**Background**

People who have had a stroke are told to move the weak hand many times a day, but see a therapist perhaps once a week. A brand selling online wants a home trainer for a weak left hand: a powered glove driven from a tabletop unit, a glove for the healthy right hand to lead it, and a soft exercise ball. It arrives by parcel, and buyers set it up alone. Poor fit and mixed-up connections would bring it back.

**Goals**

- Bend and straighten all five digits, singly or together. Summed over its joints, each finger curls by at least 150 degrees and the thumb by 110.
- Carry 0.1 kg at any fingertip, and close the hand round a 70 mm soft ball.
- Close one finger within 2 s and the whole hand within 10 s.
- Let the healthy hand lead, finger by finger, in opening and closing.
- Go on with one hand, fit wrists of 150 to 200 mm, and put nothing hard against the skin.
- Be quiet enough for a living room.

**Constraints**

- 20,000 sets a year.
- Tabletop unit within 200 x 160 x 80 mm. Powered glove at most 150 g; whole set at most 1.2 kg without bag and adapter.
- The hand can work 0.7 m from the unit.
- Supply: a 12 V, 2 A adapter with a 5.5 x 2.1 mm plug. At most 13 W in use, and 2.5 h of use away from the mains.
- Loss of power, or a stop control, frees the hand without help from software. Force stays limited if the software fails.
- The packed set survives a 0.8 m parcel drop.
- The maker moulds small plastic goods and has a sewing room. It has no blow moulding, and assembly is by hand.

**Design reasoning**

## What the hand asks for

The longest lever is the thumb's: 109 mm from its first bending place to the fingertip. Carrying 0.1 kg there takes 0.1 x 9.81 x 0.109 = 0.107 N m. The glove's own sections add about 0.01. Together that is 0.117 N m, so each bending place is rated at 0.12; a rating of 0.11 would fall 6% short.

The wearer's joints differ from hand to hand. A drive with fixed hinges would have to be fitted to each buyer, so the glove should bend wherever the finger does.

## Where the force comes from

| Choice | Taken | Weighed against it | Why that loses |
|---|---|---|---|
| Drive | air bellows on the back of each digit | motors pulling cords | a palm-side cord has a 9 mm lever, so 0.117 N m takes 13 N along the skin, and opening needs a second cord |
| Finger valves | in the unit, one tube per digit | at the wrist, one hose | five valves of 16 g add 80 g to a glove of about 130 g; the limit is 150 g |
| Pressure and suction | one pump, two reversing valves | two pumps | a second pump adds 71 g and a 55 x 40 x 24 mm block; two valves add 32 g and join the valve row |
| Leading hand | radio and its own small cell | a cable | both hands would be tied to the unit |

## Bellows that curl a finger

The folds measure 17 mm over the crests and 11.8 mm over the valleys, with a 0.6 mm wall. Their mean diameter, taken at the middle of the wall, is 13.8 mm, which gives 150 mm². At 120 kPa they push with 18 N.

The bellows' axis lies 20.5 mm above the finger's, so the gross torque is 18 x 0.0205 = 0.37 N m. Much of that goes into stretching the folds and the cloth. I estimate 0.15 N m left at full curl, still to be tested. Suction of 45 kPa gives 6.8 N, or 0.14 N m gross, to open the hand.

Without blow moulding, each bellows must be stripped off a core. Its 10.6 mm valleys then pass over 15.8 mm crests, a stretch of 49%, which soft polyurethane has to take. An index finger needs 29 folds, too many to strip at once. So each digit is a row of short lengths with four folds, or five at the root. Each length ends in a thick stub that is bonded into the next one's thin cuff; the last stub is shut and bonded into the tip cap.

A holder grips every joint, 16.5 mm from the next. It snaps onto a foot that is sewn down like a four-hole button, and its hooks catch by 0.8 mm. The feet go on while the cloth is open, before any bellows is in the way.

## Cloth that lets the finger bend

The cloth lies 9 mm from the finger's axis and must lengthen as the finger curls. An index section bends by 30 degrees and stretches by 4.7 mm. The little finger has one section fewer and bends by 34 degrees in each: 5.3 mm on 16.5 mm, or 32%. The chosen neoprene comes taut at a third, so it also acts as the end stop.

The thumb starts on a facet of the wrap rolled 50 degrees toward the palm, so that it meets the fingers. The wrap opens flat and its flaps lap by 48 mm under the palm. Fingertips sit in cloth pockets.

## Air, and a hand that goes slack

Five finger valves stand directly behind the five ports, at the same 14 mm pitch. They are 12.5 mm wide, which leaves room for a 1 mm wall between them. At rest each valve opens its digit to the room. The rocker switch cuts pump, valves and logic together, so the hand goes slack without software.

One rail joins all seven valves. Two spring valves on its lid limit it to +120 and -45 kPa. The one for pressure is bought to stay shut up to 110 kPa. Each kPa is worth 0.003 N m, so 0.15 - 10 x 0.003 = 0.12 N m is left there at full curl; a valve that opened at 100 kPa would leave only about 0.09. The pump gives 5 L/min in the open, or 83 mL/s. An index bellows holds about 13 mL straight and 23 mL curled, so filling it to 120 kPa takes 23 x 2.2 - 13 = 38 mL of free air: 0.5 s at open flow, and about 2.3 s for five digits. Flow falls as pressure rises, so real strokes are longer.

## Power

Only one reversing valve is on at a time. The pump takes 5.4 W, six valves 5.8 W and the electronics about 0.5 W: 11.7 W together. Three 18650 cells hold 11.1 V x 3.5 Ah = 39 Wh. Cells of 3 Ah would last 33.3 / 13 = 2.56 h at the full 13 W when new, but once aged to 80% only 2.28 h even in steady running. The larger ones are the same size, but they cost more and charge for about half an hour longer. Charging is held off while the pump runs, because the 2 A adapter can't feed both.

## Pieces and how they are made

At 20,000 sets a year, moulds pay for the plastic pieces and steel rules for the cloth.

| Pieces | Material | Process | What it asks of the shape |
|---|---|---|---|
| Body, frame, module shells | ABS | injection moulding | draft; slides for the body's side holes |
| Trim, rim | ABS | moulded, chrome plated | separate from the dark frame |
| Air rail and lid | ABS | moulded, welded | open channel |
| Holders, feet, caps, sockets | ABS | injection moulding | holders, caps and sockets draw along the bore; slides for the needle holes of caps and sockets, and for the sockets' hose barbs |
| Bellows | TPU, Shore 80 A | injection moulding | strips off its core |
| Pump sleeve, module key | EPDM, NBR | rubber moulding | partings at the sleeve's ears and the key's skirt |
| Wrap, strap, panel, strips | neoprene ("fabric") | die cutting | flat outlines |
| Fingertips, pockets | neoprene | pressed over a last | open shells |
| Ports | brass | turning, nickel plating | one axis, hexagon head |
| Battery plate | galvanised steel | stamping | flat, two holes |
| Lens | acrylic | laser cutting | flat |

Pump, valves, battery, display, loudspeaker, switches, hoses, knitted glove and ball are bought.

## Leads, hoses and the order of work

The pump sits in a rubber sleeve, to keep its shaking off the housing. Ribs and a steel plate over foam hold the battery for the parcel's drops.

1. Fit ports, finger valves, pump, rail and battery into the body.
2. Build the display, lens and two boards into the frame.
3. Stand the frame on its edge, push on the sensor hose and plug in the leads. Those that cross from the body have a loop of slack, and no two leads have the same number of ways. Four screws from below close the unit and open it for service.
4. Sew feet, sockets and caps to the open cloth. Bond and test each row of bellows, lay it in and snap the holders on.
5. Sew the pockets on, then connect the tubes in finger order.
6. Sew five pull switches to the knitted glove and solder their leads in its radio module.

## Check against the brief

- **Curl, 150 and 110 degrees:** laid out for 170 to 180 and 130; to be tested. The little finger is the tightest: its groups of four folds grow from 10.8 mm as moulded to about 22 mm, out of 27 mm measured along the wall.
- **0.1 kg at a fingertip:** to be tested. The straight thumb needs 0.117 N m, only just under the 0.12 rating. The three longest fingers, with levers of 105 mm, need 0.113 N m. The estimate at full curl is 0.15 N m at 120 kPa, and 0.12 at 110 kPa, up to which the relief valve stays shut.
- **70 mm ball:** supplied at that size; grip to be tested.
- **2 s and 10 s strokes:** to be tested; 0.5 and 2.3 s at open flow.
- **Singly or together:** met, with a limit. Digits on the rail share one pressure, so one can't curl while another is pulled straight.
- **Healthy hand leads:** to be tested with its firmware. The sensors are switches, so the glove copies opening and closing but no angles, and fingers that move opposite ways have to take turns.
- **One-handed fitting, wrists of 150 to 200 mm:** to be tested on hands.
- **Mixed-up connections:** the buyer connects no air tubes, as the maker fits them. All five ports are alike, so each digit has to be driven once before packing.
- **Nothing hard on the skin:** met; the wearer touches cloth, 1.5 mm thick under the hard pieces of both gloves.
- **Quiet:** to be tested.
- **20,000 a year:** not shown yet. Moulds and cutting rules suit the number, but bonding and sewing the bellows rows is the most handwork: 38 bonds a set, or 760,000 a year. The hours and benches for it have to be worked out.
- **Unit size:** met, 180 x 143 x 70 mm over port barbs and rocker.
- **Mass:** the set is estimated at 1.05 kg and the glove at 130 g; both to be weighed.
- **0.7 m reach:** met, with tubes of about 0.85 m.
- **12 V supply, 13 W:** met in steady running, 11.7 W. At its start the pump draws 1.2 A, which adds 9 W for a moment. That makes 20.7 W, within the adapter's 24 W but over the 13 W. It stays open: the start has to be softened, or the brand asked whether the limit covers it.
- **2.5 h on battery:** to be tested. At the full 13 W, new cells give 38.9 / 13 = 2.99 h. Aged to 80%, they still give 11.1 x 3.5 x 0.8 / 11.7 = 2.66 h in steady running, still to be timed on aged cells; at a constant 13 W it would be 2.39 h.
- **Slack without power:** met by the valves' rest position; the time to vent is to be tested.
- **Force limit without software:** met by the two spring valves, which hold a digit's bellows to 18 N of push and 6.8 N of pull. The pump itself reaches only +130 and -60 kPa.
- **0.8 m drop:** to be tested.

## Open points

All that is marked above as open, not shown, to be weighed or to be tested comes before release. Two tests have the least in hand:

- **Running time:** to be timed on aged cells.
- **Lift:** the thumb and every finger must each lift 0.1 kg with a relief valve that opens at 110 kPa, its lower limit.

design.py (build123d, millimetres) builds the pieces and their assembly, and ends with product, the parts list, where each made piece names the folder of its shop programs. Its other words: bodies: what moves as one, the first standing still; joins: how the copies of a body hold; joints: a tree, each at 0 in the pose drawn; after: joints that move first; holds_by: the pair that keeps a setting, or hand, or load; loose: taken away before the rest moves; cables: drawn only; order: each copy with the way it comes from, and how far; show: about six seconds of the product at work; beside: lies by the product; flexes: a piece that bends as the hinge; slings: cloth or cord fast to two bodies; in_place: wound, tied or threaded where it sits; yearly: how many are made in a year; spec: the ratings, loads, sizes and flows of such a product; drives: what moves each axis; tools: tool points with their payload. Part 1 of 3:

FILE: design.py
"""Pneumatic hand rehabilitation glove: pump unit, powered glove, sensor glove and ball."""
import functools
import math

from build123d import *


ON = (Align.CENTER, Align.CENTER, Align.MIN)
UNDER = (Align.CENTER, Align.CENTER, Align.MAX)
CUT = Mode.SUBTRACT

# ---------------------------------------------------------------- pump unit: housing
LENGTH, WIDTH = 180, 130  # at the body's rim
LONG_BOW, SHORT_BOW, CORNER = 450, 300, 35  # radii of the plan
DRAFT, POST_DRAFT = 2, 0.6
WALL = 2.5
UNDERSIDE, RIM_Z, HEEL = 2, 57, 4
FLOOR = UNDERSIDE + WALL
TOP_Z, SLOPE = 64.6, 5  # the face leans toward the user
TOP = Pos(0, 0, TOP_Z) * Rot(SLOPE, 0, 0)
RIM_DEPTH, RIM_ROUND = 7, 1.2  # the body's edge, under the face
NOTCH = [(56, 7, 5), (47, 24, 7), (0, 33, 150)]  # half of the front notch: x, depth, radius
TRIM_H, TRIM_OUT, TRIM_IN = 2, 1, 5.6
BROW, BROW_ROWS = (4.4, 3), [(18, 0), (32, 0.4), (46, 2.2), (60, 5), (74, 7)]  # how far the face is drawn in, front and rear; the same for the front by height
FRAME_INSET, LEDGE_DEPTH, SEAT_DEPTH, LENS_INSET, BRIGHT_INSET, LENS_T, LENS_PLAY = 2.2, 2.6, 1.8, 5.8, 3.4, 1.5, 0.3
DISPLAY, WINDOW, DISPLAY_ROOM = (120, 78, 4.5), (112, 70), 0.7
DISPLAY_DEPTH = SEAT_DEPTH + DISPLAY[2]
GRILLE_AT, GRILLE_D, GRILLE_PITCH = (-2, 33), 1.6, 3.6
GRILLE_ROWS = (5, 8, 9, 10, 9, 10, 9, 8, 5)
PORT_PITCH, PORT_Z, PORT_FACE, PORT_PAD, PORT_HOLE = 14, 12, -62, -59, 5.4
PORT_X = [PORT_PITCH * k for k in range(-2, 3)]  # thumb to little finger
PORT_PLATE = (66, 7.6, 2.5)
PORT_HEX, PORT_HEAD, PORT_THREAD, PORT_THREAD_L = 7, 3, 5, 12.5
PORT_BORE, PORT_WIDE_BORE, PORT_STEP = 1.8, 2.2, 4  # the wide bore ends this far behind the head
PORT_IN, PORT_OUT = (3.4, 3.9, 7), (2.8, 3.3, 6)  # barbs for 3 and 2.5 mm bores: stem, crest, length. An M5 nut, 4.13 in its bore at least, passes over the first
SOCKET_Z, SOCKET_HOLE = 33, 8.3  # DC socket 5.5 x 2.1 in the rear wall
ROCKER_Z, ROCKER_RIM, ROCKER_CUT, ROCKER_DEPTH, ROCKER_TILT = 50, (21, 15, 2), (19.2, 13), 12.5, 10  # main switch 21 x 15, above the socket
ROCKER_TABS, ROCKER_TAB = (0, 7), (0.8, 4.8, 7.5)
FEET = [(x, y) for x in (-55, 55) for y in (-40, 40)]
FOOT_D, FOOT_H = 10, 3
WELLS = [(x, y) for x in (-71, 71) for y in (-42, 42)]  # closing screws, from below
WELL_D, WELL_OUT, WELL_DEPTH, WELL_SEAT = 6.4, 9.8, 17, 2.5
BOSS_D, PILOT, SCREW_HOLE = 6, 2.3, 3.3  # for 2.9 tapping screws
SMALL_BOSS_D, SMALL_PILOT = 4.8, 1.7  # for 2.2 tapping screws

# ---------------------------------------------------------------- pump unit: air and power
VALVE_W, VALVE_H, VALVE_HEAD, VALVE_COIL = 12.5, 15, 8, 18
NOZZLE_D, NOZZLE_BORE, NOZZLE_L = 4, 2.2, 7
RAIL_Y, RAIL_Z = -29, FLOOR + VALVE_H
REVERSER_X = [PORT_X[0] - PORT_PITCH, PORT_X[0] - 2 * PORT_PITCH]  # on the pump's outlet and inlet
VALVE_X = PORT_X + REVERSER_X
RAIL_ENDS, RAIL_W, RAIL_H, RAIL_FLOOR, CHANNEL_W, LID_T = (-62, 34), 10, 7.5, 3.5, 6, 2
RAIL_EAR_W, RAIL_EAR_Y = 8, -8.5
RAIL_SCREWS = [(-68, 0), (40, 0), (PORT_X[0] + PORT_PITCH / 2, RAIL_EAR_Y), (PORT_X[2] + PORT_PITCH / 2, RAIL_EAR_Y)]  # at the ends, and between the valves
RING_SEAT, VALVE_COLLAR, LEAD_IN = (5.6, 2), (5.3, 0.6), 0.4  # for an O-ring 4 x 1, which the valve's collar keeps behind the lead-in
GUIDE_T, GUIDE_H, STOP_T, STOP_H, STOP_PLAY = 1, 11, 1.2, 3, 0.15  # the valves' pockets
RELIEF_X, VACUUM_X, TAP_X, SENSOR_AT = -49, 21, -57, (41, -25)  # relief valves for pressure and for suction, and the sensor's tap
HOSE_D, HOSE_BORE, FINGER_BORE, SENSOR_NOZZLE, SENSOR_HOSE = 6, 3.5, 3, 3, (5, 2.5)
SENSOR_LOOP, SENSOR_BEND = [(TAP_X, RAIL_Y, 44), (-50, -49, 44), (-20, -51, 27.5), (SENSOR_AT[0], -51, 27.5), (*SENSOR_AT, 27.5)], 9
PUMP_SQUARE, PUMP_H, MOTOR_D, MOTOR_END, PUMP_END = 24.3, 40, 24.2, 51, 55
PUMP_NOZZLE = (4.9, 37.6, 6.4)  # off the middle, height, length
SLEEVE_T, SLEEVE_SPAN, EAR_AT, EAR_W, EAR_T, EAR_Z = 2, (5, 23.5), 19, 8.6, 3.5, 12
SLEEVE_GRIP, SPACER = 0.4, (3.2, 4.5, 3)  # the sleeve is this much tight on each side; the screws tighten on spacers in its ears
PUMP_X, PUMP_Y, PUMP_Z = -16, 52, FLOOR + SLEEVE_T + PUMP_SQUARE / 2
PUMP = Location(Plane((PUMP_X, PUMP_Y, PUMP_Z), x_dir=(0, -1, 0), z_dir=(-1, 0, 0)))  # it lies on its side
EARS = [(PUMP_X + 7.5, PUMP_Y - EAR_AT), (PUMP_X - PUMP_H - 7.5, PUMP_Y - EAR_AT)]
CELL_D, PACK_L, PACK_AT = 18.5, 67, (31, 26)
PAD, PAD_SQUEEZE = (56, 26, 4), 1.3
PLATE, PLATE_Y, PLATE_SPAN = (88, 26, 1.5), PACK_AT[1] - CELL_D / 2, 77  # it spans two cells
CRADLE_RIB, CRADLE_PLAY = (8, 1.4), 0.4
VENTS, VENT, VENT_PITCH = [(-28, 12), (54, -24)], (16, 1.6), 4  # air comes in through the floor and leaves by the grille
PLATE_Z = FLOOR + CELL_D + PAD[2] - PAD_SQUEEZE
PLATE_SCREWS = [(PACK_AT[0] + s * PLATE_SPAN / 2, PLATE_Y) for s in (-1, 1)]
SPEAKER_D, SPEAKER_X = 40, -83.4
BOARD, BOARD_Z, BOARD_HOLE = (96, 38, 1.6), 47.6, 2.6
BOARD_HOLES = [(x, y) for x in (-44, 44) for y in (-15, 15)]
CONTROL_Y, POWER_Y = -20, 20
CONTROL, POWER = (Pos(0, y, BOARD_Z) * Rot(0, 180, 0) for y in (CONTROL_Y, POWER_Y))  # parts hang below
PLUG_PITCH, PLUG_H = 2, 8  # JST PH; no two leads have the same number of ways
LINK_WAYS, LINK_X = 14, -25  # the lead between the boards
POWER_PLUGS = {"J1": (16, 10, -14.5), "J2": (4, 8, 14.5), "J3": (3, -30, 14.5), "J4": (LINK_WAYS, LINK_X, -14.5)}  # ways, x, y
CONTROL_PLUGS = {"J1": (LINK_WAYS, LINK_X, 11), "J2": (6, 20, 11), "J3": (2, 40, 0)}
LOOM_X, LOOM_Y, LOOM_Z, LOOM_PITCH = 60, -22, (23, 30), 1.15
SENSOR_SPOT = (-SENSOR_AT[0], SENSOR_AT[1] - CONTROL_Y)

# ---------------------------------------------------------------- powered glove: x to the fingertips, z = 0 on the back of the hand
HAND_H, HAND_PITCH, HAND_ROLL = 29.7, 4, 3
HAND = Pos(-195, -172, HAND_H) * Rot(0, 0, 104) * Rot(0, -HAND_PITCH, 0) * Rot(-HAND_ROLL, 0, 0)
CLOTH_T, STRAP_T, BINDING_T, HOOK_T, SEAM = 1.5, 2, 1, 1.2, 85
LEFT, RIGHT = 1, -1
EDGES = {LEFT: (30, 20), RIGHT: (-24, -18)}  # where the back turns down: y at the cuff, heading
LEFT_R, FACET_R, FACET_W, THUMB_ROLL, THUMB_AT = (7.5, 12), 4, 20, 50, (55, 1)  # the thumb stands on a sloping facet of the right side
PALM_DEPTH, PALM_END, LAP = 23.3, 74, (-26, 22)  # the right flap's outer face; the flaps' front; y of the two flaps' ends
LAP_DEPTH = PALM_DEPTH + HOOK_T + CLOTH_T
BINDING, STRAP, STRAP_ENDS = (0, 5), (6, 28), (29, 25)  # spans in x; y of the strap's root and of its tab
PALM_HOOK, STRAP_HOOK = ((46, 25), (31, -12.5)), ((20, 30), (16, 0))  # size and middle
WEB = [(122, -50), (121, -37)]  # the notch between thumb and index
STITCH_PITCH, STITCH_W, SEAM_D, STRAP_HEM = 5, 3.6, 0.8, 2
BELLOWS_Z, CREST_D, NECK_D, FOLD, ROOT_FOLDS, FOLDS = 11.5, 17, 11.8, 2.7, 5, 4  # the valleys stretch by under a half as they are stripped off the core
BELLOWS_WALL, CREST_R, VALLEY_R = 0.6, 1, 0.33
STUB_D, STUB_WALL, STUB_END = NECK_D - 2 * BELLOWS_WALL - 0.1, 1.1, 0.3  # each bellows ends in a thick stub, which is bonded in the cuff of the next; room at its end
ROOT_L, SECTION_L, DROOP = 20.5, 16.5, 4  # from holder to holder on the cloth. The droop is even, and each section is straight
SPARE = BELLOWS_Z * math.tan(math.radians(DROOP / 2))
BELLOWS_PITCH = SECTION_L + 2 * SPARE
HOLDER_L, HOLDER_AF, WAIST_W, FOOT_W, FOOT_T = 6.5, 16.4, 14.4, 16.4, 3.5
SEAT_D, CAP_D = NECK_D - 0.1, NECK_D + 0.1  # holder and foot squeeze the cuff onto the stub; the tip cap leaves room for glue
CHEEK, CHEEK_H, FOOT_WELL = (5.95, 5.7), 8, (7, 2)  # half width at root and top; width and floor of the well for the stitches
TONGUE_L, HOOK_H, CATCH, SNAP_PLAY = 3.2, 1.5, 0.8, 0.15  # the hooks stay caught while the swelling cuff spreads the holder's legs
LIP = (5.5, 2)  # the holder reaches round the cuff: half width of its mouth, and depth under the middle
NEEDLE_D, FOOT_STITCHES = 1.4, (3, 3.8)
TOE, HEEL_L, END_SOLE, GUSSET, END_CORE = 9.5, 7, (13, 2.2), (1.3, 6), (10, 1.4)  # the sole of a tip cap or root socket: reach to either side, width and thickness; its ribs; the slot over it
END_STITCHES = [(x, y) for x in (-5.1, 5.1, 7.7) for y in (-3.4, 3.4)]  # on both sides of the ring
END_WALL, SPIGOT_D, SPIGOT_BORE, SPIGOT_ROOM = 1.5, STUB_D, 7.6, 13.6
NECK_END = HOLDER_L / 2 - END_WALL
ROOT_BARB, TUBE_BARB = (3.9, 4.5, 6.5), (3, 3.5, 6)  # barbs for 3.5 and 2.5 mm bores
STRIP_R, WEB_AT, LOOP_W, POCKET_SECTIONS = 4.5, 3, 12, 2  # the digits part at the third holder; a pocket lies under the last two sections
FINGER, THUMB = (22.5, 9, 14), (26, 10.5, 16)  # width, depth of the turned-down edges and of the wearer's finger's axis, length beyond the tip cap
FACET = Pos(0, EDGES[RIGHT][0], -FACET_R) * Rot(0, 0, EDGES[RIGHT][1]) * Rot(THUMB_ROLL, 0, 0) * Pos(0, -FACET_W / 2, FACET_R)
DIGITS = {  # root socket, number of sections, whole curl
    "thumb": (FACET * Pos(*THUMB_AT), 6, 130),
    "index": (Pos(84, -12.5) * Rot(0, 0, -5.5), 7, 180),
    "middle": (Pos(90, 8), 7, 180),
    "ring": (Pos(76, 30) * Rot(0, 0, 4.5), 7, 180),
    "little": (Pos(70, 52) * Rot(0, 0, 10), 6, 170),
}
COUPLINGS = {"thumb": (11, -26, 6.5, -46), "index": (39, -7, 5.5, -12), "middle": (38, 5.5, 5.5, -2), "ring": (37, 14.5, 5.5, 20), "little": (32, 32, 6, 28)}  # x, y, z, heading
COLLAR_D, COLLAR_L, LEAD_HOSE_D, TUBE_D = 7.5, 2.5, 6, 4
COUPLING_BORE = (1, 1.5)
BUNDLE = [(-5, -178, 15), (-8, -240, 30), (-10, -300, 50), (-11, -365, 65), (-21, -414, 60), (-45, -450, 50), (-79, -475, 35),  # x, y, how far it leans up on its edge
          (-114, -482, 25), (-143, -468, 20), (-161, -435, 20), (-173, -390, 20), (-182, -335, 15), (-188, -280, 10)]

# ---------------------------------------------------------------- sensor glove and ball
KNIT = Pos(140, -436, 0)
KNIT_H, KNIT_T, CUFF_W, CUFF_L, CUFF_RIBS, KNIT_FINGER_W = 15, 1.5, 62, 28, 44, 20
KNIT_PALM = [(-26, 20), (26, 20), (44, 50), (50, 88), (14, 105), (-26, 107), (-33, 80), (-50, 68), (-41, 42)]
KNIT_DIGITS = [((-37, 58), (-43, 100), 17), ((-13, 86), (-26, 137), 23), ((0.5, 88), (3.5, 142), 18), ((19, 84), (27, 130), 16), ((37, 70), (47, 114), 13)]  # from, to, place of the sensor
BLOCK, ANCHOR_L, ANCHOR_AT, SWITCH_D, SWITCH_Z = (13, 10, 10), 5, 15, 6, 5
SOLE_W, SOLE_T, SOLE_EYE, ANCHOR_SOLE = 16, 1.2, 1.2, 9  # each stands on a sole with four needle holes
MODULE = KNIT * Pos(-6, 45, KNIT_H) * Rot(0, 0, 4)
CASE, CASE_R, CASE_WALL, CASE_SPLIT, FACE_T, FACE_INSET = (42, 34, 13), 8, 1.8, 6.5, 0.3, 2.5
MODULE_BOARD_T, MODULE_PLAY, TONGUE = 1, 0.2, (0.7, 0.8)
MODULE_POSTS = [(x, y) for x in (-15, 15) for y in (-11, 11)]
MODULE_SCREWS, MODULE_HOLE, MODULE_PILOT, MODULE_SEAT = MODULE_POSTS[1:3], 2, 1.35, 2.8  # for 1.7 tapping screws, from below
MODULE_KEY, MODULE_LAMP, USB_Y, USB_W = (9, 6.5), (2, -9), -2, 9
GUIDE_STEM, GUIDE_HEAD, LAMP_WINDOW = (2, 4), 2.8, 3  # the light guide over the two lamps: stem's diameter and length, head; its hole in the face
SLIDE_AT, SLIDE_BODY, KNOB, SLIDE_TRAVEL = (-17.95, -3.5), (2.6, 6.7, 1.4), (1.5, 1.3, 0.8), 1.5  # slide switch PCM12: the middle of its front face
SLIDER_PAD, SLIDER_NECK, SLIDER_TAB, SLIDER_PLAY, SLIDER_RIBS = (1.4, 9, 4), (4.6, 2.2), (0.9, 1.2), 0.15, (0.5, 2, 4)  # its cap: thumb pad, neck, the tab behind the wall; ribs' radius, pitch and number
KEY_D, KEY_PLAY = 5.6, 0.3
KEY_SKIRT, KEY_STEM, KEY_GAP, TACT_H = (11.4, 0.8), 3, 0.3, 1.5
CEILING, MODULE_BOARD_Z = CASE[2] - FACE_T - CASE_WALL + 0.2, CASE_SPLIT - 0.5
BOARD_TOP = MODULE_BOARD_Z + MODULE_BOARD_T
MODULE_PADS = [(-17, 5, 180), (-10.5, 13, 90), (-3.5, 13, 90), (3.5, 13, 90), (10.5, 13, 90)]  # x, y, the way the lead leaves
LEAD_LOOPS = [  # each lead arches over toward the thumb: x, y, z, heading
    [(-50, 57, 25, 175), (-66, 55, 29, -95), (-45, 48, 19.5, 0)], [(-27, 85, 27, -105), (-23, 72, 20, -60)], [(-9, 91, 30, 178), (-20, 83, 28, -90), (-13, 72, 21, -65)],
    [(7, 87, 32, 178), (-10, 81, 29, -90), (-5, 72, 22, -70)], [(28, 70, 28, 135), (14, 82, 33, 165), (2, 75, 28, -88)]]
CELL_PADS, POUCH, PAD_PITCH = (8, -12.5), (32, 12, 4), 2.4
CELL_AT, CELL_PLAY = (2, -1, 1.2), 0.3  # sunk in the floor, so that it has 0.8 to swell
BALL_AT, BALL_D, BALL_CORE, BALL_WALL, SPIKE = (20, -535), 70, 55, 2, (5.2, 1.8)
SPIKE_RINGS = (1, 6, 12, 16, 20, 24, 24, 24, 20, 16, 12, 6, 1)


def tan(degrees):
    return math.tan(math.radians(degrees))


def turned(outline, axis=Axis.Z):
    """A round solid from (radius, height) corners."""
    with BuildPart() as part:
        with BuildSketch(Plane.XZ):
            Polygon(*(outline if axis == Axis.Z else [p[::-1] for p in outline]), align=None)
        revolve(axis=axis)
    return part.part


def barb(sizes, start, way=1):
    """The outline of a hose barb, from its root to its tip."""
    stem, crest, length = sizes
    return [(r / 2, start + way * z) for r, z in ((stem, 0), (stem, length - 3), (crest, length - 3), (crest, length - 2.6), (stem - 0.2, length))]


def post(d, z0, z1):
    """A drafted post, d across at z1, wider toward z0."""
    return turned([(0, z0), (d / 2 + abs(z1 - z0) * tan(POST_DRAFT), z0), (d / 2, z1), (0, z1)])


def pilot(d, mouth, end):
    """A drafted hole for a tapping screw, d across behind its lead-in."""
    lead = math.copysign(0.3, end - mouth)
    return turned([(0, mouth), (d / 2 + 0.3, mouth), (d / 2, mouth + lead), (d / 2 - abs(end - mouth) * tan(POST_DRAFT), end), (0, end)])


def seat_of(d, mouth, end, lead):
    """A round seat with a lead-in."""
    return turned([(0, mouth), (d / 2 + lead, mouth), (d / 2, mouth + math.copysign(lead, end - mouth)), (d / 2, end), (0, end)])


def rib(x, y, length, width, z0, z1):
    """A drafted rib, of these sizes at z1, wider toward z0."""
    grow = 2 * abs(z1 - z0) * tan(POST_DRAFT)
    with BuildPart() as part:
        for z, more in ((z0, grow), (z1, 0)):
            with BuildSketch(Plane((x, y, z))):
                Rectangle(length + more, width + more)
        loft(ruled=True)
    return part.part


def hose(start, start_way, end, end_way, d, grip):
    """A hose that runs straight for its grip on each barb and in one sweep between them."""
    a, b = start + start_way * grip, end - end_way * grip
    with BuildPart() as part:
        with BuildLine() as path:
            Line(start, a)
            Bezier(a, a + start_way * (b - a).length / 3, b - end_way * (b - a).length / 3, b)
            Line(b, end)
        with BuildSketch(Plane(start, z_dir=start_way)):
            Circle(d / 2)
            Circle(HOSE_BORE / 2, mode=CUT)
        sweep(path=path.wire())
    return part.part


# ================================================================ housing
def plan_corner(half_width, bow, inset):
    """Where a corner's arc leaves the long side, and where it meets the short one."""
    long_centre, short_centre = Vector(0, half_width - bow), Vector(LENGTH / 2 - SHORT_BOW, 0)
    a, b, apart = bow - CORNER, SHORT_BOW - CORNER, (short_centre - long_centre).length
    along, aim = (a * a - b * b + apart * apart) / (2 * apart), (short_centre - long_centre).normalized()
    corner = long_centre + aim * along + Vector(aim.Y, -aim.X) * math.sqrt(a * a - along * along)
    return [corner + (corner - c).normalized() * (CORNER - inset) for c in (long_centre, short_centre)]


def plan(inset, front=0, rear=0):
    """The housing's outline: four bowed sides and four corners. A long side that is drawn in is straighter."""
    halves = [(WIDTH / 2 - brow, LONG_BOW / (1 - brow / 8)) for brow in (rear, front)]
    corners = [plan_corner(*half, inset) for half in halves]
    with BuildSketch() as outline:
        with BuildLine():
            for s, (_, bow), (p, q), (other_p, other_q) in zip((1, -1), halves, corners, corners[::-1]):
                RadiusArc((-s * p.X, s * p.Y), s * p, bow - inset)
                RadiusArc(s * p, s * q, CORNER - inset)
                RadiusArc(s * q, (s * other_q.X, -s * other_q.Y), SHORT_BOW - inset)
                RadiusArc((s * other_q.X, -s * other_q.Y), (s * other_p.X, -s * other_p.Y), CORNER - inset)
        make_face()
    return outline.sketch


def hood(inset):
    """The black frame's flank, which rounds back toward the face in front."""
    with BuildPart() as part:
        loft([Pos(0, 0, z) * plan(FRAME_INSET + inset - (RIM_Z - z) * tan(DRAFT), brow) for z, brow in BROW_ROWS])
    return part.part


def drafted(inset, z0, z1, lean):
    """The plan between two heights, with this inset at the rim. lean 1 widens upward, -1 downward."""
    with BuildPart() as part:
        loft([Pos(0, 0, z) * plan(inset + lean * (RIM_Z - z) * tan(DRAFT)) for z in (z0, z1)], ruled=True)
    return part.part


def below_face(depth):
    with BuildPart() as part:
        with Locations(TOP * Pos(0, 0, -depth)):
            Box(300, 260, 120, align=UNDER)
    return part.part


@functools.cache
def below_rim(rise):
    """All that lies under the body's edge, which dips into the front notch, when that edge is moved up by rise."""
    corners = [(-150, RIM_DEPTH, 0), *((-x, d, r) for x, d, r in NOTCH), *NOTCH[-2::-1], (150, RIM_DEPTH, 0), (150, -20, 0), (-150, -20, 0)]
    with BuildPart() as part:
        add(below_face(RIM_DEPTH - rise))
        with BuildSketch(Plane(TOP * Pos(0, -25, 0) * Rot(90, 0, 0))) as air:
            Polygon(*[(x, -d) for x, d, _ in corners[::-1]], align=None)
            for x, d, r in corners:
                if r:
                    fillet(air.vertices().sort_by_distance((x, -d, 0))[0], r)
            if rise:
                offset(amount=-rise, kind=Kind.INTERSECTION)
            Rectangle(160, 100, mode=Mode.INTERSECT)
        extrude(amount=120, mode=CUT)
    return part.part


def face_z(y):
    return TOP_Z + y * tan(SLOPE)


def grille_spots():
    step = GRILLE_PITCH * math.sqrt(3) / 2
    return [(GRILLE_AT[0] + GRILLE_PITCH * (k - (n - 1) / 2), GRILLE_AT[1] + step * (row - len(GRILLE_ROWS) // 2)) for row, n in enumerate(GRILLE_ROWS) for k in range(n)]


@functools.cache
def side_holes():
    """What the three slides form: the ports' holes in front, the socket's and the switch's behind, the grille on the left."""
    with BuildPart() as front:
        with BuildSketch(Plane.XZ.offset(-PORT_PAD - 1)):
            with Locations(*[(x, PORT_Z) for x in PORT_X]):
                Circle(PORT_HOLE / 2)
        extrude(amount=12)
        with BuildSketch(Plane.XZ.offset(-PORT_FACE)):
            with Locations((0, PORT_Z)):
                SlotOverall(PORT_PLATE[0] + 0.6, PORT_PLATE[1] + 0.6)
        extrude(amount=8)
    with BuildPart() as rear:
        with BuildSketch(Plane.XZ.offset(-WIDTH / 2 - 5)):
            with Locations((0, SOCKET_Z)):
                Circle(SOCKET_HOLE / 2)
            with Locations((0, ROCKER_Z)):
                Rectangle(*ROCKER_CUT)
        extrude(amount=9.5)
    with BuildPart() as left:
        with BuildSketch(Plane.YZ.offset(-LENGTH / 2 - 5)):
            with Locations(*grille_spots()):
                Circle(GRILLE_D / 2)
        extrude(amount=9.5)
    return front.part, rear.part, left.part


def floor_bosses():
    """x, y and height of each screw boss on the floor."""
    return [(x, RAIL_Y + y, RAIL_Z) for x, y in RAIL_SCREWS] + [(x, y, EAR_Z) for x, y in EARS] + [(x, y, PLATE_Z) for x, y in PLATE_SCREWS]


def cradle():
    """Ribs stand edge-on to the battery; those behind it run into the wall."""
    off = CRADLE_PLAY + CRADLE_RIB[0] / 2
    with BuildPart() as ribs:
        for x, s in ((-16, 1), (0, 1), (16, 1), (16, -1), (27, -1)):
            add(rib(PACK_AT[0] + x, PACK_AT[1] + s * (1.5 * CELL_D + off), *CRADLE_RIB[::-1], FLOOR - 0.3, FLOOR + 11))
        for s, cell in ((-1, -1), (-1, 1), (1, -1), (1, 0)):
            add(rib(PACK_AT[0] + s * (PACK_L / 2 + off), PACK_AT[1] + cell * CELL_D, *CRADLE_RIB, FLOOR - 0.3, FLOOR + 8))
        add(drafted(WALL - 0.5, UNDERSIDE, RIM_Z, 1), mode=Mode.INTERSECT)
    return ribs.part


def valve_pockets():
    """A wall on each side of every valve. A finger valve slides forward onto its hose up to a stop, and the walls behind it bear the battery;
    a reversing valve drops in between two stops."""
    root, head, tail = FLOOR - 0.3, VALVE_HEAD / 2 + STOP_PLAY + STOP_T / 2, VALVE_HEAD / 2 + VALVE_COIL + STOP_PLAY + STOP_T / 2
    battery = PACK_AT[1] - 1.5 * CELL_D - CRADLE_PLAY - RAIL_Y
    with BuildPart() as pockets:
        for row, (front, rear), stops in ((PORT_X, (-head, battery), [-head]), (REVERSER_X, (-tail, head), [-tail, head])):
            for x in {x + s * PORT_PITCH / 2 for x in row for s in (-1, 1)}:
                add(rib(x, RAIL_Y + (front + rear) / 2, GUIDE_T, rear - front, root, FLOOR + GUIDE_H))
            for y in stops:
                add(rib(sum(row) / len(row), RAIL_Y + y, PORT_PITCH * len(row), STOP_T, root, FLOOR + STOP_H))
    return pockets.part


def on_rim(edge):
    """An edge that runs round the outside at the top of the wall."""
    p = edge @ 0.5
    return min((edge @ 0).Z, (edge @ 1).Z) > 20 and drafted_skin().distance_to(p) < 0.01


@functools.cache
def drafted_skin():
    return drafted(0, UNDERSIDE, 75, 1).shell()


@functools.cache
def make_body():
    with BuildPart() as room:
        add(drafted(WALL, FLOOR, 80, 1))
        fillet(room.edges().group_by(Axis.Z)[0], HEEL - WALL)
    root = FLOOR - 0.5
    with BuildPart() as body:
        add(drafted(0, UNDERSIDE, 75, 1))
        fillet(body.edges().group_by(Axis.Z)[0], HEEL)
        add(below_rim(0), mode=Mode.INTERSECT)
        fillet(body.edges().filter_by(on_rim), RIM_ROUND)
        add(room.part, mode=CUT)
        add(rib(0, PORT_PAD - 1.3, PORT_PLATE[0] + 2, 2.5, FLOOR - 0.3, PORT_Z + 5.5))  # flat seat of the ports' nuts
        for x, y in WELLS:
            seat = face_z(y) - WELL_DEPTH
            with Locations((x, y, 0)):
                add(post(WELL_OUT, root, seat + WELL_SEAT))
                add(post(WELL_D, 0, seat - WALL), mode=CUT)
                Cylinder(SCREW_HOLE / 2, 70, align=ON, mode=CUT)
            with Locations((x, y, seat)):
                add(seat_of(BOSS_D + 0.3, WELL_SEAT, 0, 0.8), mode=CUT)  # locates the frame's boss
        for x, y, z in floor_bosses():
            with Locations((x, y, 0)):
                add(post(BOSS_D, root, z))
                add(pilot(PILOT, z, FLOOR - 0.6), mode=CUT)
        add(valve_pockets())
        add(cradle())
        with BuildSketch():
            with Locations(*VENTS):
                with GridLocations(VENT_PITCH, 0, 6, 1):
                    SlotOverall(*VENT, rotation=90)
        extrude(amount=FLOOR, mode=CUT)
        for s in (-1, 1):  # the loudspeaker's seat
            add(rib(SPEAKER_X - 1.7, GRILLE_AT[0] + s * (SPEAKER_D / 2 - 1), 3.2, 1.2, FLOOR - 0.2, GRILLE_AT[1] + 9))
        add(rib(SPEAKER_X - 0.3, GRILLE_AT[0], 6.4, 1.4, FLOOR - 0.2, GRILLE_AT[1] - SPEAKER_D / 2 - 0.1))
        add(side_holes(), mode=CUT)
        with Locations(*[(x, y, FOOT_H) for x, y in FEET]):
            Cylinder(FOOT_D / 2 + 0.3, 2, align=UNDER, mode=CUT)
    return body.part


@functools.cache
def make_trim():
    with BuildPart() as trim:
        add(drafted(TRIM_OUT, 15, 75, 1))
        add(drafted(TRIM_IN, 14, 76, -1), mode=CUT)
        add(below_rim(TRIM_H), mode=Mode.INTERSECT)
        add(below_rim(0), mode=CUT)
    return trim.part


def display_pocket(grow):
    """The sunk tray that the display lies in, grown all round."""
    with BuildPart() as pocket:
        add(rib(0, 0.3, DISPLAY[0] + 2 * (DISPLAY_ROOM + grow), DISPLAY[1] + 2 * (DISPLAY_ROOM + grow) - 0.2, 75, 50))
        add(below_face(DISPLAY_DEPTH + grow), mode=CUT)
    return pocket.part


@functools.cache
def make_frame():
    with BuildPart() as room:
        add(hood(WALL))
        add(below_face(LEDGE_DEPTH + WALL - 0.6), mode=Mode.INTERSECT)
    with BuildPart() as tray:
        add(display_pocket(WALL))
        add(below_face(LEDGE_DEPTH + 1), mode=Mode.INTERSECT)
    with BuildPart() as frame:
        add(hood(0))
        add(below_face(LEDGE_DEPTH), mode=Mode.INTERSECT)
        extrude(TOP * Pos(0, 0, -SEAT_DEPTH) * plan(LENS_INSET - LENS_PLAY + 0.15, *BROW), amount=-1)  # the lens's seat, which locates the rim
        add(below_rim(TRIM_H), mode=CUT)
        add(room.part, mode=CUT)
        add(tray.part)
        add(display_pocket(0), mode=CUT)
        for x, y in WELLS:
            with Locations((x, y, 0)):
                add(post(BOSS_D, face_z(y) - 3.2, face_z(y) - WELL_DEPTH))
                add(pilot(PILOT, face_z(y) - WELL_DEPTH, face_z(y) - 4.2), mode=CUT)
        for x, y in [(x, y + row) for x, y in BOARD_HOLES for row in (CONTROL_Y, POWER_Y)]:
            with Locations((x, y, 0)):
                add(post(SMALL_BOSS_D, face_z(y) - DISPLAY_DEPTH - 1, BOARD_Z))
                add(pilot(SMALL_PILOT, BOARD_Z, face_z(y) - DISPLAY_DEPTH - 1.5), mode=CUT)
        with Locations((-CONTROL_PLUGS["J2"][1], 0, TOP_Z - DISPLAY_DEPTH)):  # the display's plug passes here
            Box(16, 6, 8, mode=CUT)
    return frame.part


def make_rim():
    with BuildPart() as rim:
        extrude(plan(BRIGHT_INSET, *BROW), amount=LEDGE_DEPTH, dir=(0, 0, 1))
        fillet(rim.edges().group_by(Axis.Z)[-1], 1.3)
        extrude(plan(LENS_INSET - LENS_PLAY, *BROW), amount=LEDGE_DEPTH, dir=(0, 0, 1), mode=CUT)
    return rim.part


def make_lens():
    with BuildPart() as lens:
        extrude(plan(LENS_INSET, *BROW), amount=LENS_T, dir=(0, 0, 1))
    return lens.part


def make_display():
    with BuildPart() as display:
        Box(*DISPLAY, align=ON)
        with Locations((0, 0, DISPLAY[2])):
            Box(*WINDOW, 0.2, align=UNDER, mode=CUT)
    return display.part


def port_outline():
    """Radius and height along the port, from the outer barb's tip to the inner one's; the head bears on z = 0."""
    r, relief = PORT_THREAD / 2, 2
    return [*barb(PORT_OUT, PORT_HEAD)[::-1], (PORT_HEX / 2, PORT_HEAD), (PORT_HEX * 0.6, PORT_HEAD - 0.4), (PORT_HEX * 0.6, 0), (r - 0.55, 0), (r - 0.55, -relief), (r, -relief),
            (r, 0.5 - PORT_THREAD_L), (r - 0.5, -PORT_THREAD_L), *barb(PORT_IN, -PORT_THREAD_L, -1)]


def make_port():
    outline = port_outline()
    with BuildPart() as port:
        add(turned([(PORT_BORE / 2, outline[0][1]), *outline, (PORT_WIDE_BORE / 2, outline[-1][1]), (PORT_WIDE_BORE / 2, -PORT_STEP), (PORT_BORE / 2, 0.2 - PORT_STEP)]))
        with BuildSketch():
            RegularPolygon(PORT_HEX / 2, 6, major_radius=False)
        extrude(amount=20, both=True, mode=Mode.INTERSECT)
    return port.part


def make_port_plate():
    with BuildPart() as plate:
        with BuildSketch():
            SlotOverall(*PORT_PLATE[:2])
            with Locations(*[(x, 0) for x in PORT_X]):
                Circle(PORT_HOLE / 2, mode=CUT)
        extrude(amount=PORT_PLATE[2])
    return plate.part


# ================================================================ air and power
def make_rail():
    """Joins the seven valves and holds them down. Origin on the valves' heads."""
    middle, length = sum(RAIL_ENDS) / 2, RAIL_ENDS[1] - RAIL_ENDS[0]
    with BuildPart() as rail:
        with BuildSketch():
            SlotCenterPoint(((RAIL_SCREWS[0][0] + RAIL_SCREWS[1][0]) / 2, 0), RAIL_SCREWS[1], RAIL_EAR_W)
            for x, y in RAIL_SCREWS[2:]:
                SlotCenterPoint((x, y / 2), (x, y), RAIL_EAR_W - 1)
        extrude(amount=RAIL_FLOOR, taper=1)
        with BuildSketch():
            with Locations((middle, 0)):
                SlotOverall(length, RAIL_W + 0.3)
        extrude(amount=RAIL_H, taper=1)
        add(channel(0), mode=CUT)
        with Locations(*[(x, 0) for x in VALVE_X]):
            add(seat_of(NOZZLE_D + 0.2, RING_SEAT[1], RAIL_FLOOR, 0.3), mode=CUT)
            add(seat_of(RING_SEAT[0], 0, RING_SEAT[1], LEAD_IN), mode=CUT)
        with Locations(*RAIL_SCREWS):
            Cylinder(SCREW_HOLE / 2, RAIL_FLOOR, align=ON, mode=CUT)
    return rail.part


def channel(grow):
    with BuildPart() as part:
        for z, less in ((RAIL_FLOOR - grow, 0.16), (RAIL_H + grow, 0)):
            with BuildSketch(Plane((sum(RAIL_ENDS) / 2, 0, z))):
                SlotOverall(RAIL_ENDS[1] - RAIL_ENDS[0] - RAIL_W + CHANNEL_W + 2 * grow - less, CHANNEL_W + 2 * grow - less)
        loft(ruled=True)
    return part.part


def make_rail_lid():
    middle, length = sum(RAIL_ENDS) / 2, RAIL_ENDS[1] - RAIL_ENDS[0]
    with BuildPart() as lid:
        with BuildSketch():
            with Locations((middle, 0)):
                SlotOverall(length, RAIL_W)
        extrude(amount=LID_T, taper=1)
        with BuildSketch():
            with Locations((middle, 0)):
                SlotOverall(length - RAIL_W + CHANNEL_W - 0.25, CHANNEL_W - 0.25)
        extrude(amount=-0.8)  # locates it for welding
        with Locations((TAP_X, 0)):
            add(post(SENSOR_NOZZLE, 1, LID_T + 6))
            Cylinder(0.55, 20, mode=CUT)
        with Locations((RELIEF_X, 0), (VACUUM_X, 0)):
            Cylinder(NOZZLE_D / 2 + 0.1, 20, mode=CUT)
    return lid.part


def make_valve():
    """Three-way valve: common nozzle toward -y, switched nozzle upward, vent at the tail."""
    head, tail, r = VALVE_HEAD / 2, VALVE_HEAD / 2 + VALVE_COIL, NOZZLE_D / 2
    with BuildPart() as valve:
        with Locations((0, VALVE_COIL / 2, 0)):
            Box(VALVE_W, VALVE_HEAD + VALVE_COIL, VALVE_H)
        with Locations((0, (head + tail) / 2, 0)):
            Box(VALVE_W, VALVE_COIL - 2, VALVE_H - 2, mode=CUT)
            Cylinder(VALVE_W / 2 - 0.2, VALVE_COIL, rotation=(90, 0, 0))  # the coil in its yoke
        with Locations(Rot(90, 0, 0)):
            add(turned([(0, head), *barb((NOZZLE_D - 0.2, NOZZLE_D + 0.2, NOZZLE_L), head), (0, head + NOZZLE_L)]))
            Cylinder(NOZZLE_BORE / 2, 20, align=ON, mode=CUT)
        with Locations(Pos(0, tail, 0) * Rot(-90, 0, 0)):
            Cylinder(1.5, 3, align=ON)
            Cylinder(0.8, 3, align=ON, mode=CUT)
        with Locations((0, 0, VALVE_H / 2)):
            add(turned([(0, 0), (VALVE_COLLAR[0] / 2, 0), (VALVE_COLLAR[0] / 2, VALVE_COLLAR[1]), (r, VALVE_COLLAR[1]), (r, 4.5 - LEAD_IN), (r - LEAD_IN, 4.5), (0, 4.5)]))
        with Locations((0, 0, -1.5)):
            Cylinder(NOZZLE_BORE / 2 + 0.1, 20, align=ON, mode=CUT)
    return valve.part


def make_silencer():
    return turned([(1.2, 0), (3.5, 0), (3.5, 4), (3, 4.5), (0, 4.5), (0, 3.2), (1.2, 3.2)])


def make_relief_valve():
    return turned([(0, 3), (1, 3), (1, -3), (NOZZLE_D / 2, -3), (NOZZLE_D / 2, 0), (4, 0), (4, 8), (3, 9), (0.8, 9), (0.8, 7), (0, 7)])


def make_pump_head():
    half, (aside, high, long) = PUMP_SQUARE / 2, PUMP_NOZZLE
    with BuildPart() as head:
        with Locations((half, 0, 0)):
            Box(PUMP_SQUARE, PUMP_SQUARE, PUMP_H, align=ON)
        with Locations(*[(half + x, y, PUMP_H) for x in (-9.4, 9.4) for y in (-9.4, 9.4)]):
            Box(5.5, 5.5, 1.5, align=UNDER, mode=CUT)
            Cylinder(2, 1.5, align=UNDER)  # its four screws
        with Locations((0, aside, high), (0, -aside, high)):
            add(turned([(0, PUMP_SQUARE), *barb((NOZZLE_D - 0.2, NOZZLE_D + 0.2, long), PUMP_SQUARE), (0, PUMP_SQUARE + long)], Axis.X))
        with Locations((PUMP_SQUARE + long, aside, high), (PUMP_SQUARE + long, -aside, high)):
            Cylinder(NOZZLE_BORE / 2, 2 * long, rotation=(0, 90, 0), mode=CUT)
    return head.part


def make_pump_motor():
    r = MOTOR_D / 2
    with BuildPart() as motor:
        with Locations((0, 0, PUMP_SQUARE / 2)):
            add(turned([(0, PUMP_SQUARE), (r, PUMP_SQUARE), (r, MOTOR_END - 0.5), (r - 0.5, MOTOR_END), (3.2, MOTOR_END), (3.2, MOTOR_END + 2), (0, MOTOR_END + 2)], Axis.X))
        with Locations(*[((MOTOR_END + PUMP_END) / 2, 0, PUMP_SQUARE / 2 + s * 8.8) for s in (-1, 1)]):
            Box(PUMP_END - MOTOR_END, 2.6, 0.5)  # terminals
    return motor.part


def make_pump_sleeve():
    """In the housing's directions, about the pump's origin."""
    middle, length = -sum(SLEEVE_SPAN) / 2, SLEEVE_SPAN[1] - SLEEVE_SPAN[0]
    with BuildPart() as sleeve:
        with Locations((-PUMP_H / 2, middle, 0)):
            Box(PUMP_H + 2 * SLEEVE_T, length, PUMP_SQUARE + 2 * SLEEVE_T)
        fillet(sleeve.edges().filter_by(Axis.Y), SLEEVE_T)
        with BuildSketch(Plane((-PUMP_H / 2, -EAR_AT, EAR_Z - PUMP_Z))):
            SlotCenterToCenter(EARS[0][0] - EARS[1][0], EAR_W)
            with GridLocations(EARS[0][0] - EARS[1][0], 0, 2, 1):
                Circle(SPACER[1] / 2, mode=CUT)
        extrude(amount=EAR_T)
        with Locations((-PUMP_H / 2, middle, 0)):
            Box(PUMP_H - 2 * SLEEVE_GRIP, length, PUMP_SQUARE - 2 * SLEEVE_GRIP, mode=CUT)
    return sleeve.part


def pump_hose(side, x):
    start = (PUMP * Pos(PUMP_SQUARE + 0.5, side * PUMP_NOZZLE[0], PUMP_NOZZLE[1])).position
    return hose(start, Vector(0, -1, 0), Vector(x, RAIL_Y + VALVE_HEAD / 2 + 0.5, PORT_Z), Vector(0, -1, 0), HOSE_D, NOZZLE_L)


def make_pressure_hose():
    return pump_hose(1, REVERSER_X[0])


def make_suction_hose():
    return pump_hose(-1, REVERSER_X[1])


def sleeve_of(bore, d, length):
    return turned([(bore / 2, 0), (d / 2, 0), (d / 2, length), (bore / 2, length)])


def make_finger_hose():
    return sleeve_of(FINGER_BORE, HOSE_D, 18)


def make_sensor_hose():
    """Long enough to be pushed onto the sensor in full view, with the top stood on its edge; it then lies behind the front wall."""
    start, end = (TAP_X, RAIL_Y, RAIL_Z + RAIL_H + LID_T + 0.5), (*SENSOR_AT, BOARD_Z - BOARD[2] - 4)
    with BuildPart() as part:
        with BuildLine() as path:
            FilletPolyline(start, *SENSOR_LOOP, end, radius=SENSOR_BEND)
        with BuildSketch(Plane(start)):
            Circle(SENSOR_HOSE[0] / 2)
            Circle(SENSOR_HOSE[1] / 2, mode=CUT)
        sweep(path=path.wire())
    return part.part


def make_pressure_sensor():
    with BuildPart() as sensor:
        Box(7, 7, 3.5, align=ON)
        add(turned([(0, 3), (SENSOR_NOZZLE / 2, 3), (SENSOR_NOZZLE / 2, 8.5), (1, 9.5), (0.5, 9.5), (0.5, 4), (0, 4)]))
    return sensor.part


def make_battery():
    with BuildPart() as pack:
        with BuildSketch(Plane.YZ):
            with Locations(*[(k * CELL_D, CELL_D / 2) for k in (-1, 0, 1)]):
                Circle(CELL_D / 2)
            with Locations((0, CELL_D / 2)):
                Rectangle(2 * CELL_D, CELL_D - 4)  # the shrink sleeve
        extrude(amount=PACK_L / 2, both=True)
    return pack.part


def make_battery_pad():
    with BuildPart() as pad:
        with BuildSketch():
            RectangleRounded(*PAD[:2], 2)
        extrude(amount=PAD[2])
    return pad.part


def make_battery_plate():
    with BuildPart() as plate:
        with BuildSketch():
            RectangleRounded(*PLATE[:2], 3)
            with GridLocations(PLATE_SPAN, 0, 2, 1):
                Circle(SCREW_HOLE / 2, mode=CUT)
        extrude(amount=PLATE[2])
    return plate.part


def make_loudspeaker():
    r = SPEAKER_D / 2
    return turned([(0, -1.3), (6, -2.2), (r - 3.3, -0.5), (r - 2.5, -0.5), (r - 2.5, 0), (r, 0), (r, -1.1), (r - 2.8, -1.1), (15, -3.1), (9, -3.1), (9, -5.5), (0, -5.5)])


def make_control_board():
    with BuildPart() as board:
        with BuildSketch():
            RectangleRounded(*BOARD[:2], 2)
            with Locations(*BOARD_HOLES):
                Circle(BOARD_HOLE / 2, mode=CUT)
        extrude(amount=BOARD[2])
    return board.part


def make_power_board():
    return make_control_board()


def make_plug(ways):
    """A JST PH header with its keyed plug in it."""
    long = PLUG_PITCH * ways + 1.9
    with BuildPart() as plug:
        Box(long, 4.5, 6, align=ON)
        Box(long - 1.2, 3.4, PLUG_H, align=ON)
        with Locations((0, 2.25, 6)):
            Box(long - 4.6, 1, 4, align=UNDER, mode=CUT)  # keyway
    return plug.part


def make_power_socket():
    return turned([(0, 0), (1, 0), (1, -7), (2.85, -7), (2.85, 2), (4.6, 2), (5, 1), (5, 0), (4, 0), (4, -8), (3.25, -8), (3.25, -13), (0, -13)])


def make_switch_housing():
    (length, width, rim), (long, wide) = ROCKER_RIM, (size - 0.3 for size in ROCKER_CUT)
    with BuildPart() as housing:
        Box(length, width, rim, align=ON)
        fillet(housing.edges().filter_by(Axis.Z), 1)
        chamfer(housing.faces().sort_by(Axis.Z)[-1].edges(), 0.5)
        Box(long, wide, ROCKER_DEPTH, align=UNDER)
        with BuildSketch(Plane.XZ):  # sprung wedges catch behind the wall
            Polygon((long / 2, -WALL - 0.15), (long / 2 + 0.7, -WALL - 0.4), (long / 2, -8), align=None)
            mirror(about=Plane.YZ)
        extrude(amount=2.9, both=True)
        with Locations((0, 0, rim)):
            Box(long - 2, wide - 1.4, 6.6, align=UNDER, mode=CUT)
        with Locations((0, 0, rim / 2)):
            Cylinder(0.65, wide - 0.5, rotation=(90, 0, 0), mode=CUT)
        with Locations(*[(x, 0, -ROCKER_DEPTH) for x in ROCKER_TABS]):
            Box(*ROCKER_TAB, align=UNDER)
    return housing.part


def make_switch_rocker():
    """About its pivot."""
    r, top = ROCKER_CUT[0] / 2 - 1.3, ROCKER_RIM[2] / 2 + 0.3
    with BuildPart() as rocker:
        with BuildSketch(Plane.XZ):
            Circle(r)
            Polygon((0, top), (-r, top + r * tan(ROCKER_TILT)), (-r, -2), (r, -2), (r, top + r * tan(ROCKER_TILT)), align=None, mode=Mode.INTERSECT)
        extrude(amount=ROCKER_CUT[1] / 2 - 1, both=True)
        Cylinder(0.6, ROCKER_CUT[1] - 0.9, rotation=(90, 0, 0))
    return rocker.part


def make_nut(thread, across, height):
    with BuildPart() as nut:
        with BuildSketch():
            RegularPolygon(across / 2, 6, major_radius=False)
        extrude(amount=height)
        add(turned([(thread / 2, 0), (across / 2, 0), (across * 0.6, 0.5), (across * 0.6, height - 0.5), (across / 2, height), (thread / 2, height)]), mode=Mode.INTERSECT)
    return nut.part


def make_lock_nut():
    with BuildPart() as nut:
        add(make_nut(PORT_THREAD, 8, 4.7))
        add(turned([(PORT_THREAD / 2, 4.7), (3.75, 4.7), (3.2, 6.2), (PORT_THREAD / 2, 6.2)]))
    return nut.part


def make_screw(d, length):
    head, high = 0.95 * d, 0.83 * d
    with BuildPart() as screw:
        add(turned([(0, -length), (0.1 * d, -length), (d / 2, 0.8 * d - length), (d / 2, 0), (head, 0), (head, 0.58 * high), (0.65 * head, high), (0, high)]))
        with Locations((0, 0, high)):
            for turn in (0, 90):
                Box(head, 0.2 * d, 0.55 * high, rotation=(0, 0, turn), align=UNDER, mode=CUT)
    return screw.part


def make_washer():
    return turned([(1.6, 0), (3.5, 0), (3.5, 0.5), (1.6, 0.5)])


def make_spacer():
    return sleeve_of(*SPACER)


def make_o_ring():
    with BuildPart() as ring:
        Torus(NOZZLE_D / 2 + 0.5, 0.5)
    return ring.part


def make_foot():
    return turned([(0, 0), (FOOT_D / 2, 0), (4.2, -FOOT_H), (0, -FOOT_H)])


# ================================================================ powered glove: cloth
def edge_frame(side, x):
    """On the line where the back turns down, along it."""
    y, heading = EDGES[side]
    return Pos(x, y + x * tan(heading)) * Rot(0, 0, heading)


def side_bends(side, out, depth):
    """Angle, outer radius and following flat of the two bends that lead a layer from the back, out above the wrap, to the palm, depth below."""
    if side == LEFT:
        return [(90, LEFT_R[0] + out, depth - out - sum(LEFT_R)), (90, LEFT_R[1] + out, 0)]
    roll = math.radians(THUMB_ROLL)
    drop = FACET_R - (FACET_R + out) * math.cos(roll) + FACET_W * math.sin(roll)
    return [(THUMB_ROLL, FACET_R + out, FACET_W), (180 - THUMB_ROLL, (depth - drop) / (1 + math.cos(roll)), 0)]


def bent_line(bends, top, inset):
    """The start of a row of bends, and each one's middle, end and end of flat, as (outward, z)."""
    here, points = Pos(0, top), [Pos(0, top)]
    for angle, radius, flat in bends:
        points += [here * Pos(0, -radius) * Rot(0, 0, -angle * t) * Pos(0, radius) for t in (0.5, 1)]
        here = points[-1] * Pos(flat, 0)
        points.append(here)
    return [tuple((p * Pos(0, -inset)).position)[:2] for p in points]


def turned_down(frame, side, bends, top, thickness, length):
    """Cloth that turns down to one side of a line."""
    outer, inner = ([(side * n, z) for n, z in bent_line(bends, top, inset)] for inset in (0, thickness))
    with BuildPart() as part:
        with BuildSketch(Plane(frame * Location(Plane.YZ))):
            with BuildLine():
                for line in (outer, inner):
                    for k, (_, _, flat) in enumerate(bends):
                        ThreePointArc(*line[3 * k:3 * k + 3])
                        if flat:
                            Line(*line[3 * k + 2:3 * k + 4])
                Line(outer[0], inner[0])
                Line(outer[-1], inner[-1])
            make_face()
        extrude(amount=length, dir=Plane(frame).x_dir)
    return part.part


def spot(place, x=0, y=0):
    return tuple((place * Pos(x, y)).position)[:2]


@functools.cache
def holders(digit):
    """The place of each holder's foot, from the root socket to the tip cap."""
    place, count, _ = DIGITS[digit]
    places, half = [place, place * Pos(ROOT_L, 0)], Rot(0, DROOP / 2, 0)
    for k in range(2, count + 1):
        places.append(places[-1] * half * Pos(SECTION_L, 0) * (half if k < count else Pos(SPARE, 0)))
    return places


def midway(digit, k):
    """The middle of section k, on the cloth."""
    return holders(digit)[k] * (Rot(0, DROOP / 2, 0) * Pos(SECTION_L / 2, 0) if k else Pos(ROOT_L / 2, 0))


def fingertip(digit):
    return holders(digit)[-1] * Pos(-SPARE, 0)

FACET_END = spot(edge_frame(RIGHT, 0), THUMB_AT[0])[0]  # the thumb comes out here
LAYERS = {  # outer face above the wrap's, thickness, span on the back; for each side: x where it ends, depth of its flap, far corners of its flap
    "wrap": (0, CLOTH_T, (0, SEAM), {LEFT: (SEAM, LAP_DEPTH, [(0, LAP[0]), (PALM_END, LAP[0])]), RIGHT: (FACET_END, PALM_DEPTH, [(0, LAP[1]), (PALM_END, LAP[1])])}),
    "binding": (BINDING_T, BINDING_T, BINDING, {side: (BINDING[1], depth + BINDING_T, [(x, y) for x in BINDING]) for side, depth, y in ((LEFT, LAP_DEPTH, LAP[0]), (RIGHT, PALM_DEPTH, LAP[1]))}),
    "wrist_strap": (STRAP_T, STRAP_T, STRAP, {
        LEFT: (STRAP[1], LAP_DEPTH + STRAP_T, [(STRAP[0] + 1.6, STRAP_ENDS[0] - 3), (STRAP[1] + 1.6, STRAP_ENDS[0])]),
        RIGHT: (STRAP[1], LAP_DEPTH + HOOK_T + STRAP_T, [(STRAP[0], STRAP_ENDS[1] - 7), (STRAP[0] + 6, STRAP_ENDS[1]), (STRAP[1] - 6, STRAP_ENDS[1]), (STRAP[1], STRAP_ENDS[1] - 7)])}),
}


def layer_back(name):
    (start, end), sides = LAYERS[name][2:]
    corners = [(RIGHT, start), *[(RIGHT, x) for x in sorted({sides[RIGHT][0], end})], (LEFT, end), (LEFT, start)]
    return [spot(edge_frame(side, x)) for side, x in corners]


def layer_side(name, side):
    """The start, bends and length of one side, and the outline of its flap."""
    out, _, (start, _), sides = LAYERS[name]
    end, depth, corners = sides[side]
    frame, bends = edge_frame(side, start), side_bends(side, out, depth)
    length, reach = math.dist(spot(frame), spot(edge_frame(side, end))), side * bent_line(bends, out, 0)[-1][0]
    return frame, bends, length, [spot(frame, 0, reach), *corners, spot(frame, length, reach)]


def layer(name):
    """One flat piece of neoprene: the back, both sides, and two flaps that lap under the palm."""
    out, thickness, _, sides = LAYERS[name]
    with BuildPart() as part:
        with BuildSketch(Plane.XY.offset(out)):
            Polygon(*layer_back(name), align=None)
        extrude(amount=thickness, dir=(0, 0, -1))
        for side, (_, depth, _) in sides.items():
            frame, bends, length, flap = layer_side(name, side)
            add(turned_down(frame, side, bends, out, thickness, length))
            with BuildSketch(Plane.XY.offset(-depth)):
                Polygon(*flap, align=None)
            extrude(amount=thickness, dir=(0, 0, 1))
    return part.part


def make_wrap():
    return layer("wrap")


def make_binding():
    return layer("binding")


def make_wrist_strap():
    return layer("wrist_strap")


def hook_tape(size):
    with BuildPart() as tape:
        with BuildSketch():
            RectangleRounded(*size, 3)
        extrude(amount=HOOK_T)
    return tape.part


def edge_bend(depth):
    return [(90, STRIP_R, depth - STRIP_R)]


def panel_edge():
    """Start and length of the panel's turned-down edge beside the little finger."""
    end = holders("little")[1] * Pos(0, FINGER[0] / 2 - STRIP_R)
    length = (end.position.X - SEAM) / Plane(end).x_dir.X - 0.2
    return end * Pos(-length, 0), length


def panel_outline():
    """The back of the hand, from the seam to each finger's first holder and into the thumb's web."""
    half, (start, length), right = FINGER[0] / 2, panel_edge(), edge_frame(RIGHT, SEAM)
    first = {d: holders(d)[1] for d in DIGITS}
    web = [spot(right), spot(right, (WEB_AT - 0.4) * SECTION_L), *WEB, spot(first["index"], SECTION_L + 4, -half - 2), spot(first["index"], SECTION_L + 4, -half - 0.3), spot(first["index"], 0, -half - 0.3)]
    knuckles = [spot(first["index"], 0, half), spot(first["middle"], 0, -half), spot(first["middle"], 0, half), spot(first["ring"], 0, -half), spot(first["ring"], 0, half), spot(first["little"], 0, -half)]
    return web + knuckles + [spot(start, length), spot(start), (SEAM, spot(start)[1] - 2)]


def make_hand_panel():
    start, length = panel_edge()
    with BuildPart() as panel:
        with BuildSketch():
            Polygon(*panel_outline(), align=None)
        extrude(amount=CLOTH_T, dir=(0, 0, -1))
        add(turned_down(start, LEFT, edge_bend(FINGER[1]), 0, CLOTH_T, length))
    return panel.part


def make_seam_thread():
    """The zigzag that joins the panel to the wrap."""
    y0, y1 = spot(edge_frame(RIGHT, SEAM))[1] + 2, spot(holders("little")[0])[1] - FOOT_W / 2
    zigzag = [(SEAM + STITCH_W * (k % 2 - 0.5), y0 + k * STITCH_PITCH / 2) for k in range(int(2 * (y1 - y0) / STITCH_PITCH) + 1)]
    with BuildPart() as thread:
        with BuildSketch():
            Polygon(*[(x + 0.5, y) for x, y in zigzag], *[(x - 0.5, y) for x, y in zigzag[::-1]], align=None)
        extrude(amount=0.4)
    return thread.part


STRIP_L = SECTION_L - 2 * CLOTH_T * tan(DROOP / 2)
STRIPS = {  # length, sizes, edges that turn down
    "knuckle_strip": (STRIP_L, FINGER, ()), "edge_strip": (STRIP_L, FINGER, (LEFT,)), "root_strip": (ROOT_L, FINGER, (LEFT,)),
    "straight_strip": (STRIP_L, FINGER, (LEFT, RIGHT)), "thumb_strip": (STRIP_L, THUMB, (LEFT, RIGHT)),
}


def strip(name):
    """The cloth under one group of folds; beyond the web its edges drape round the finger."""
    length, (width, depth, _), sides = STRIPS[name]
    right, left = (side * (width / 2 - STRIP_R * (side in sides)) for side in (RIGHT, LEFT))
    with BuildPart() as part:
        with Locations((0, (left + right) / 2, 0)):
            Box(length, left - right, CLOTH_T, align=UNDER)
        for side in sides:
            add(turned_down(Pos(-length / 2, side * (width / 2 - STRIP_R)), side, edge_bend(depth), 0, CLOTH_T, length))
    return part.part


def make_knuckle_strip():
    return strip("knuckle_strip")


def make_edge_strip():
    return strip("edge_strip")


def make_root_strip():
    return strip("root_strip")


def make_straight_strip():
    return strip("straight_strip")


def make_thumb_strip():
    return strip("thumb_strip")


def tip_last(sizes, inset):
    """A fingertip, which runs on past the pocket's mouth and seam."""
    half, length, back = sizes[0] / 2 - inset, sizes[2] - inset, -POCKET_SECTIONS * SECTION_L - 8
    with BuildPart() as last:
        with BuildSketch(Plane.XY.offset(-inset)):
            with BuildLine():
                Polyline((4, half), (back, half), (back, -half), (4, -half))
                Bezier((4, -half), (length, -half), (length, 0), weights=[1, math.sqrt(0.5), 1])
                Bezier((length, 0), (length, half), (4, half), weights=[1, math.sqrt(0.5), 1])
            make_face()
        extrude(amount=sizes[1] + 5, dir=(0, 0, -1))
        fillet(last.edges().group_by(Axis.Z)[-1].filter_by(lambda e: e.center().X > back + 1), STRIP_R - inset)
    return last.part


def tip_half(sizes, mouth):
    with BuildPart() as half:
        with Locations((mouth, 0, 0)):
            Box(80, 40, sizes[1], align=(Align.MIN, Align.CENTER, Align.MAX))
        add(tip_last(sizes, 0), mode=Mode.INTERSECT)
        add(tip_last(sizes, CLOTH_T), mode=CUT)
    return half.part


def make_finger_tip():
    return tip_half(FINGER, 0)


def make_thumb_tip():
    return tip_half(THUMB, 0)


def make_finger_pocket():
    return tip_half(FINGER, -POCKET_SECTIONS * SECTION_L)


def make_thumb_pocket():
    return tip_half(THUMB, -POCKET_SECTIONS * SECTION_L)


def make_finger_loop():
    with BuildPart() as loop:
        with BuildSketch(Plane.YZ):
            Circle(FINGER[0] / 2)
            Circle(FINGER[0] / 2 - CLOTH_T, mode=CUT)
            Rectangle(FINGER[0], FINGER[0], align=(Align.CENTER, Align.MAX), mode=Mode.INTERSECT)
        extrude(amount=LOOP_W / 2, both=True)
    return loop.part
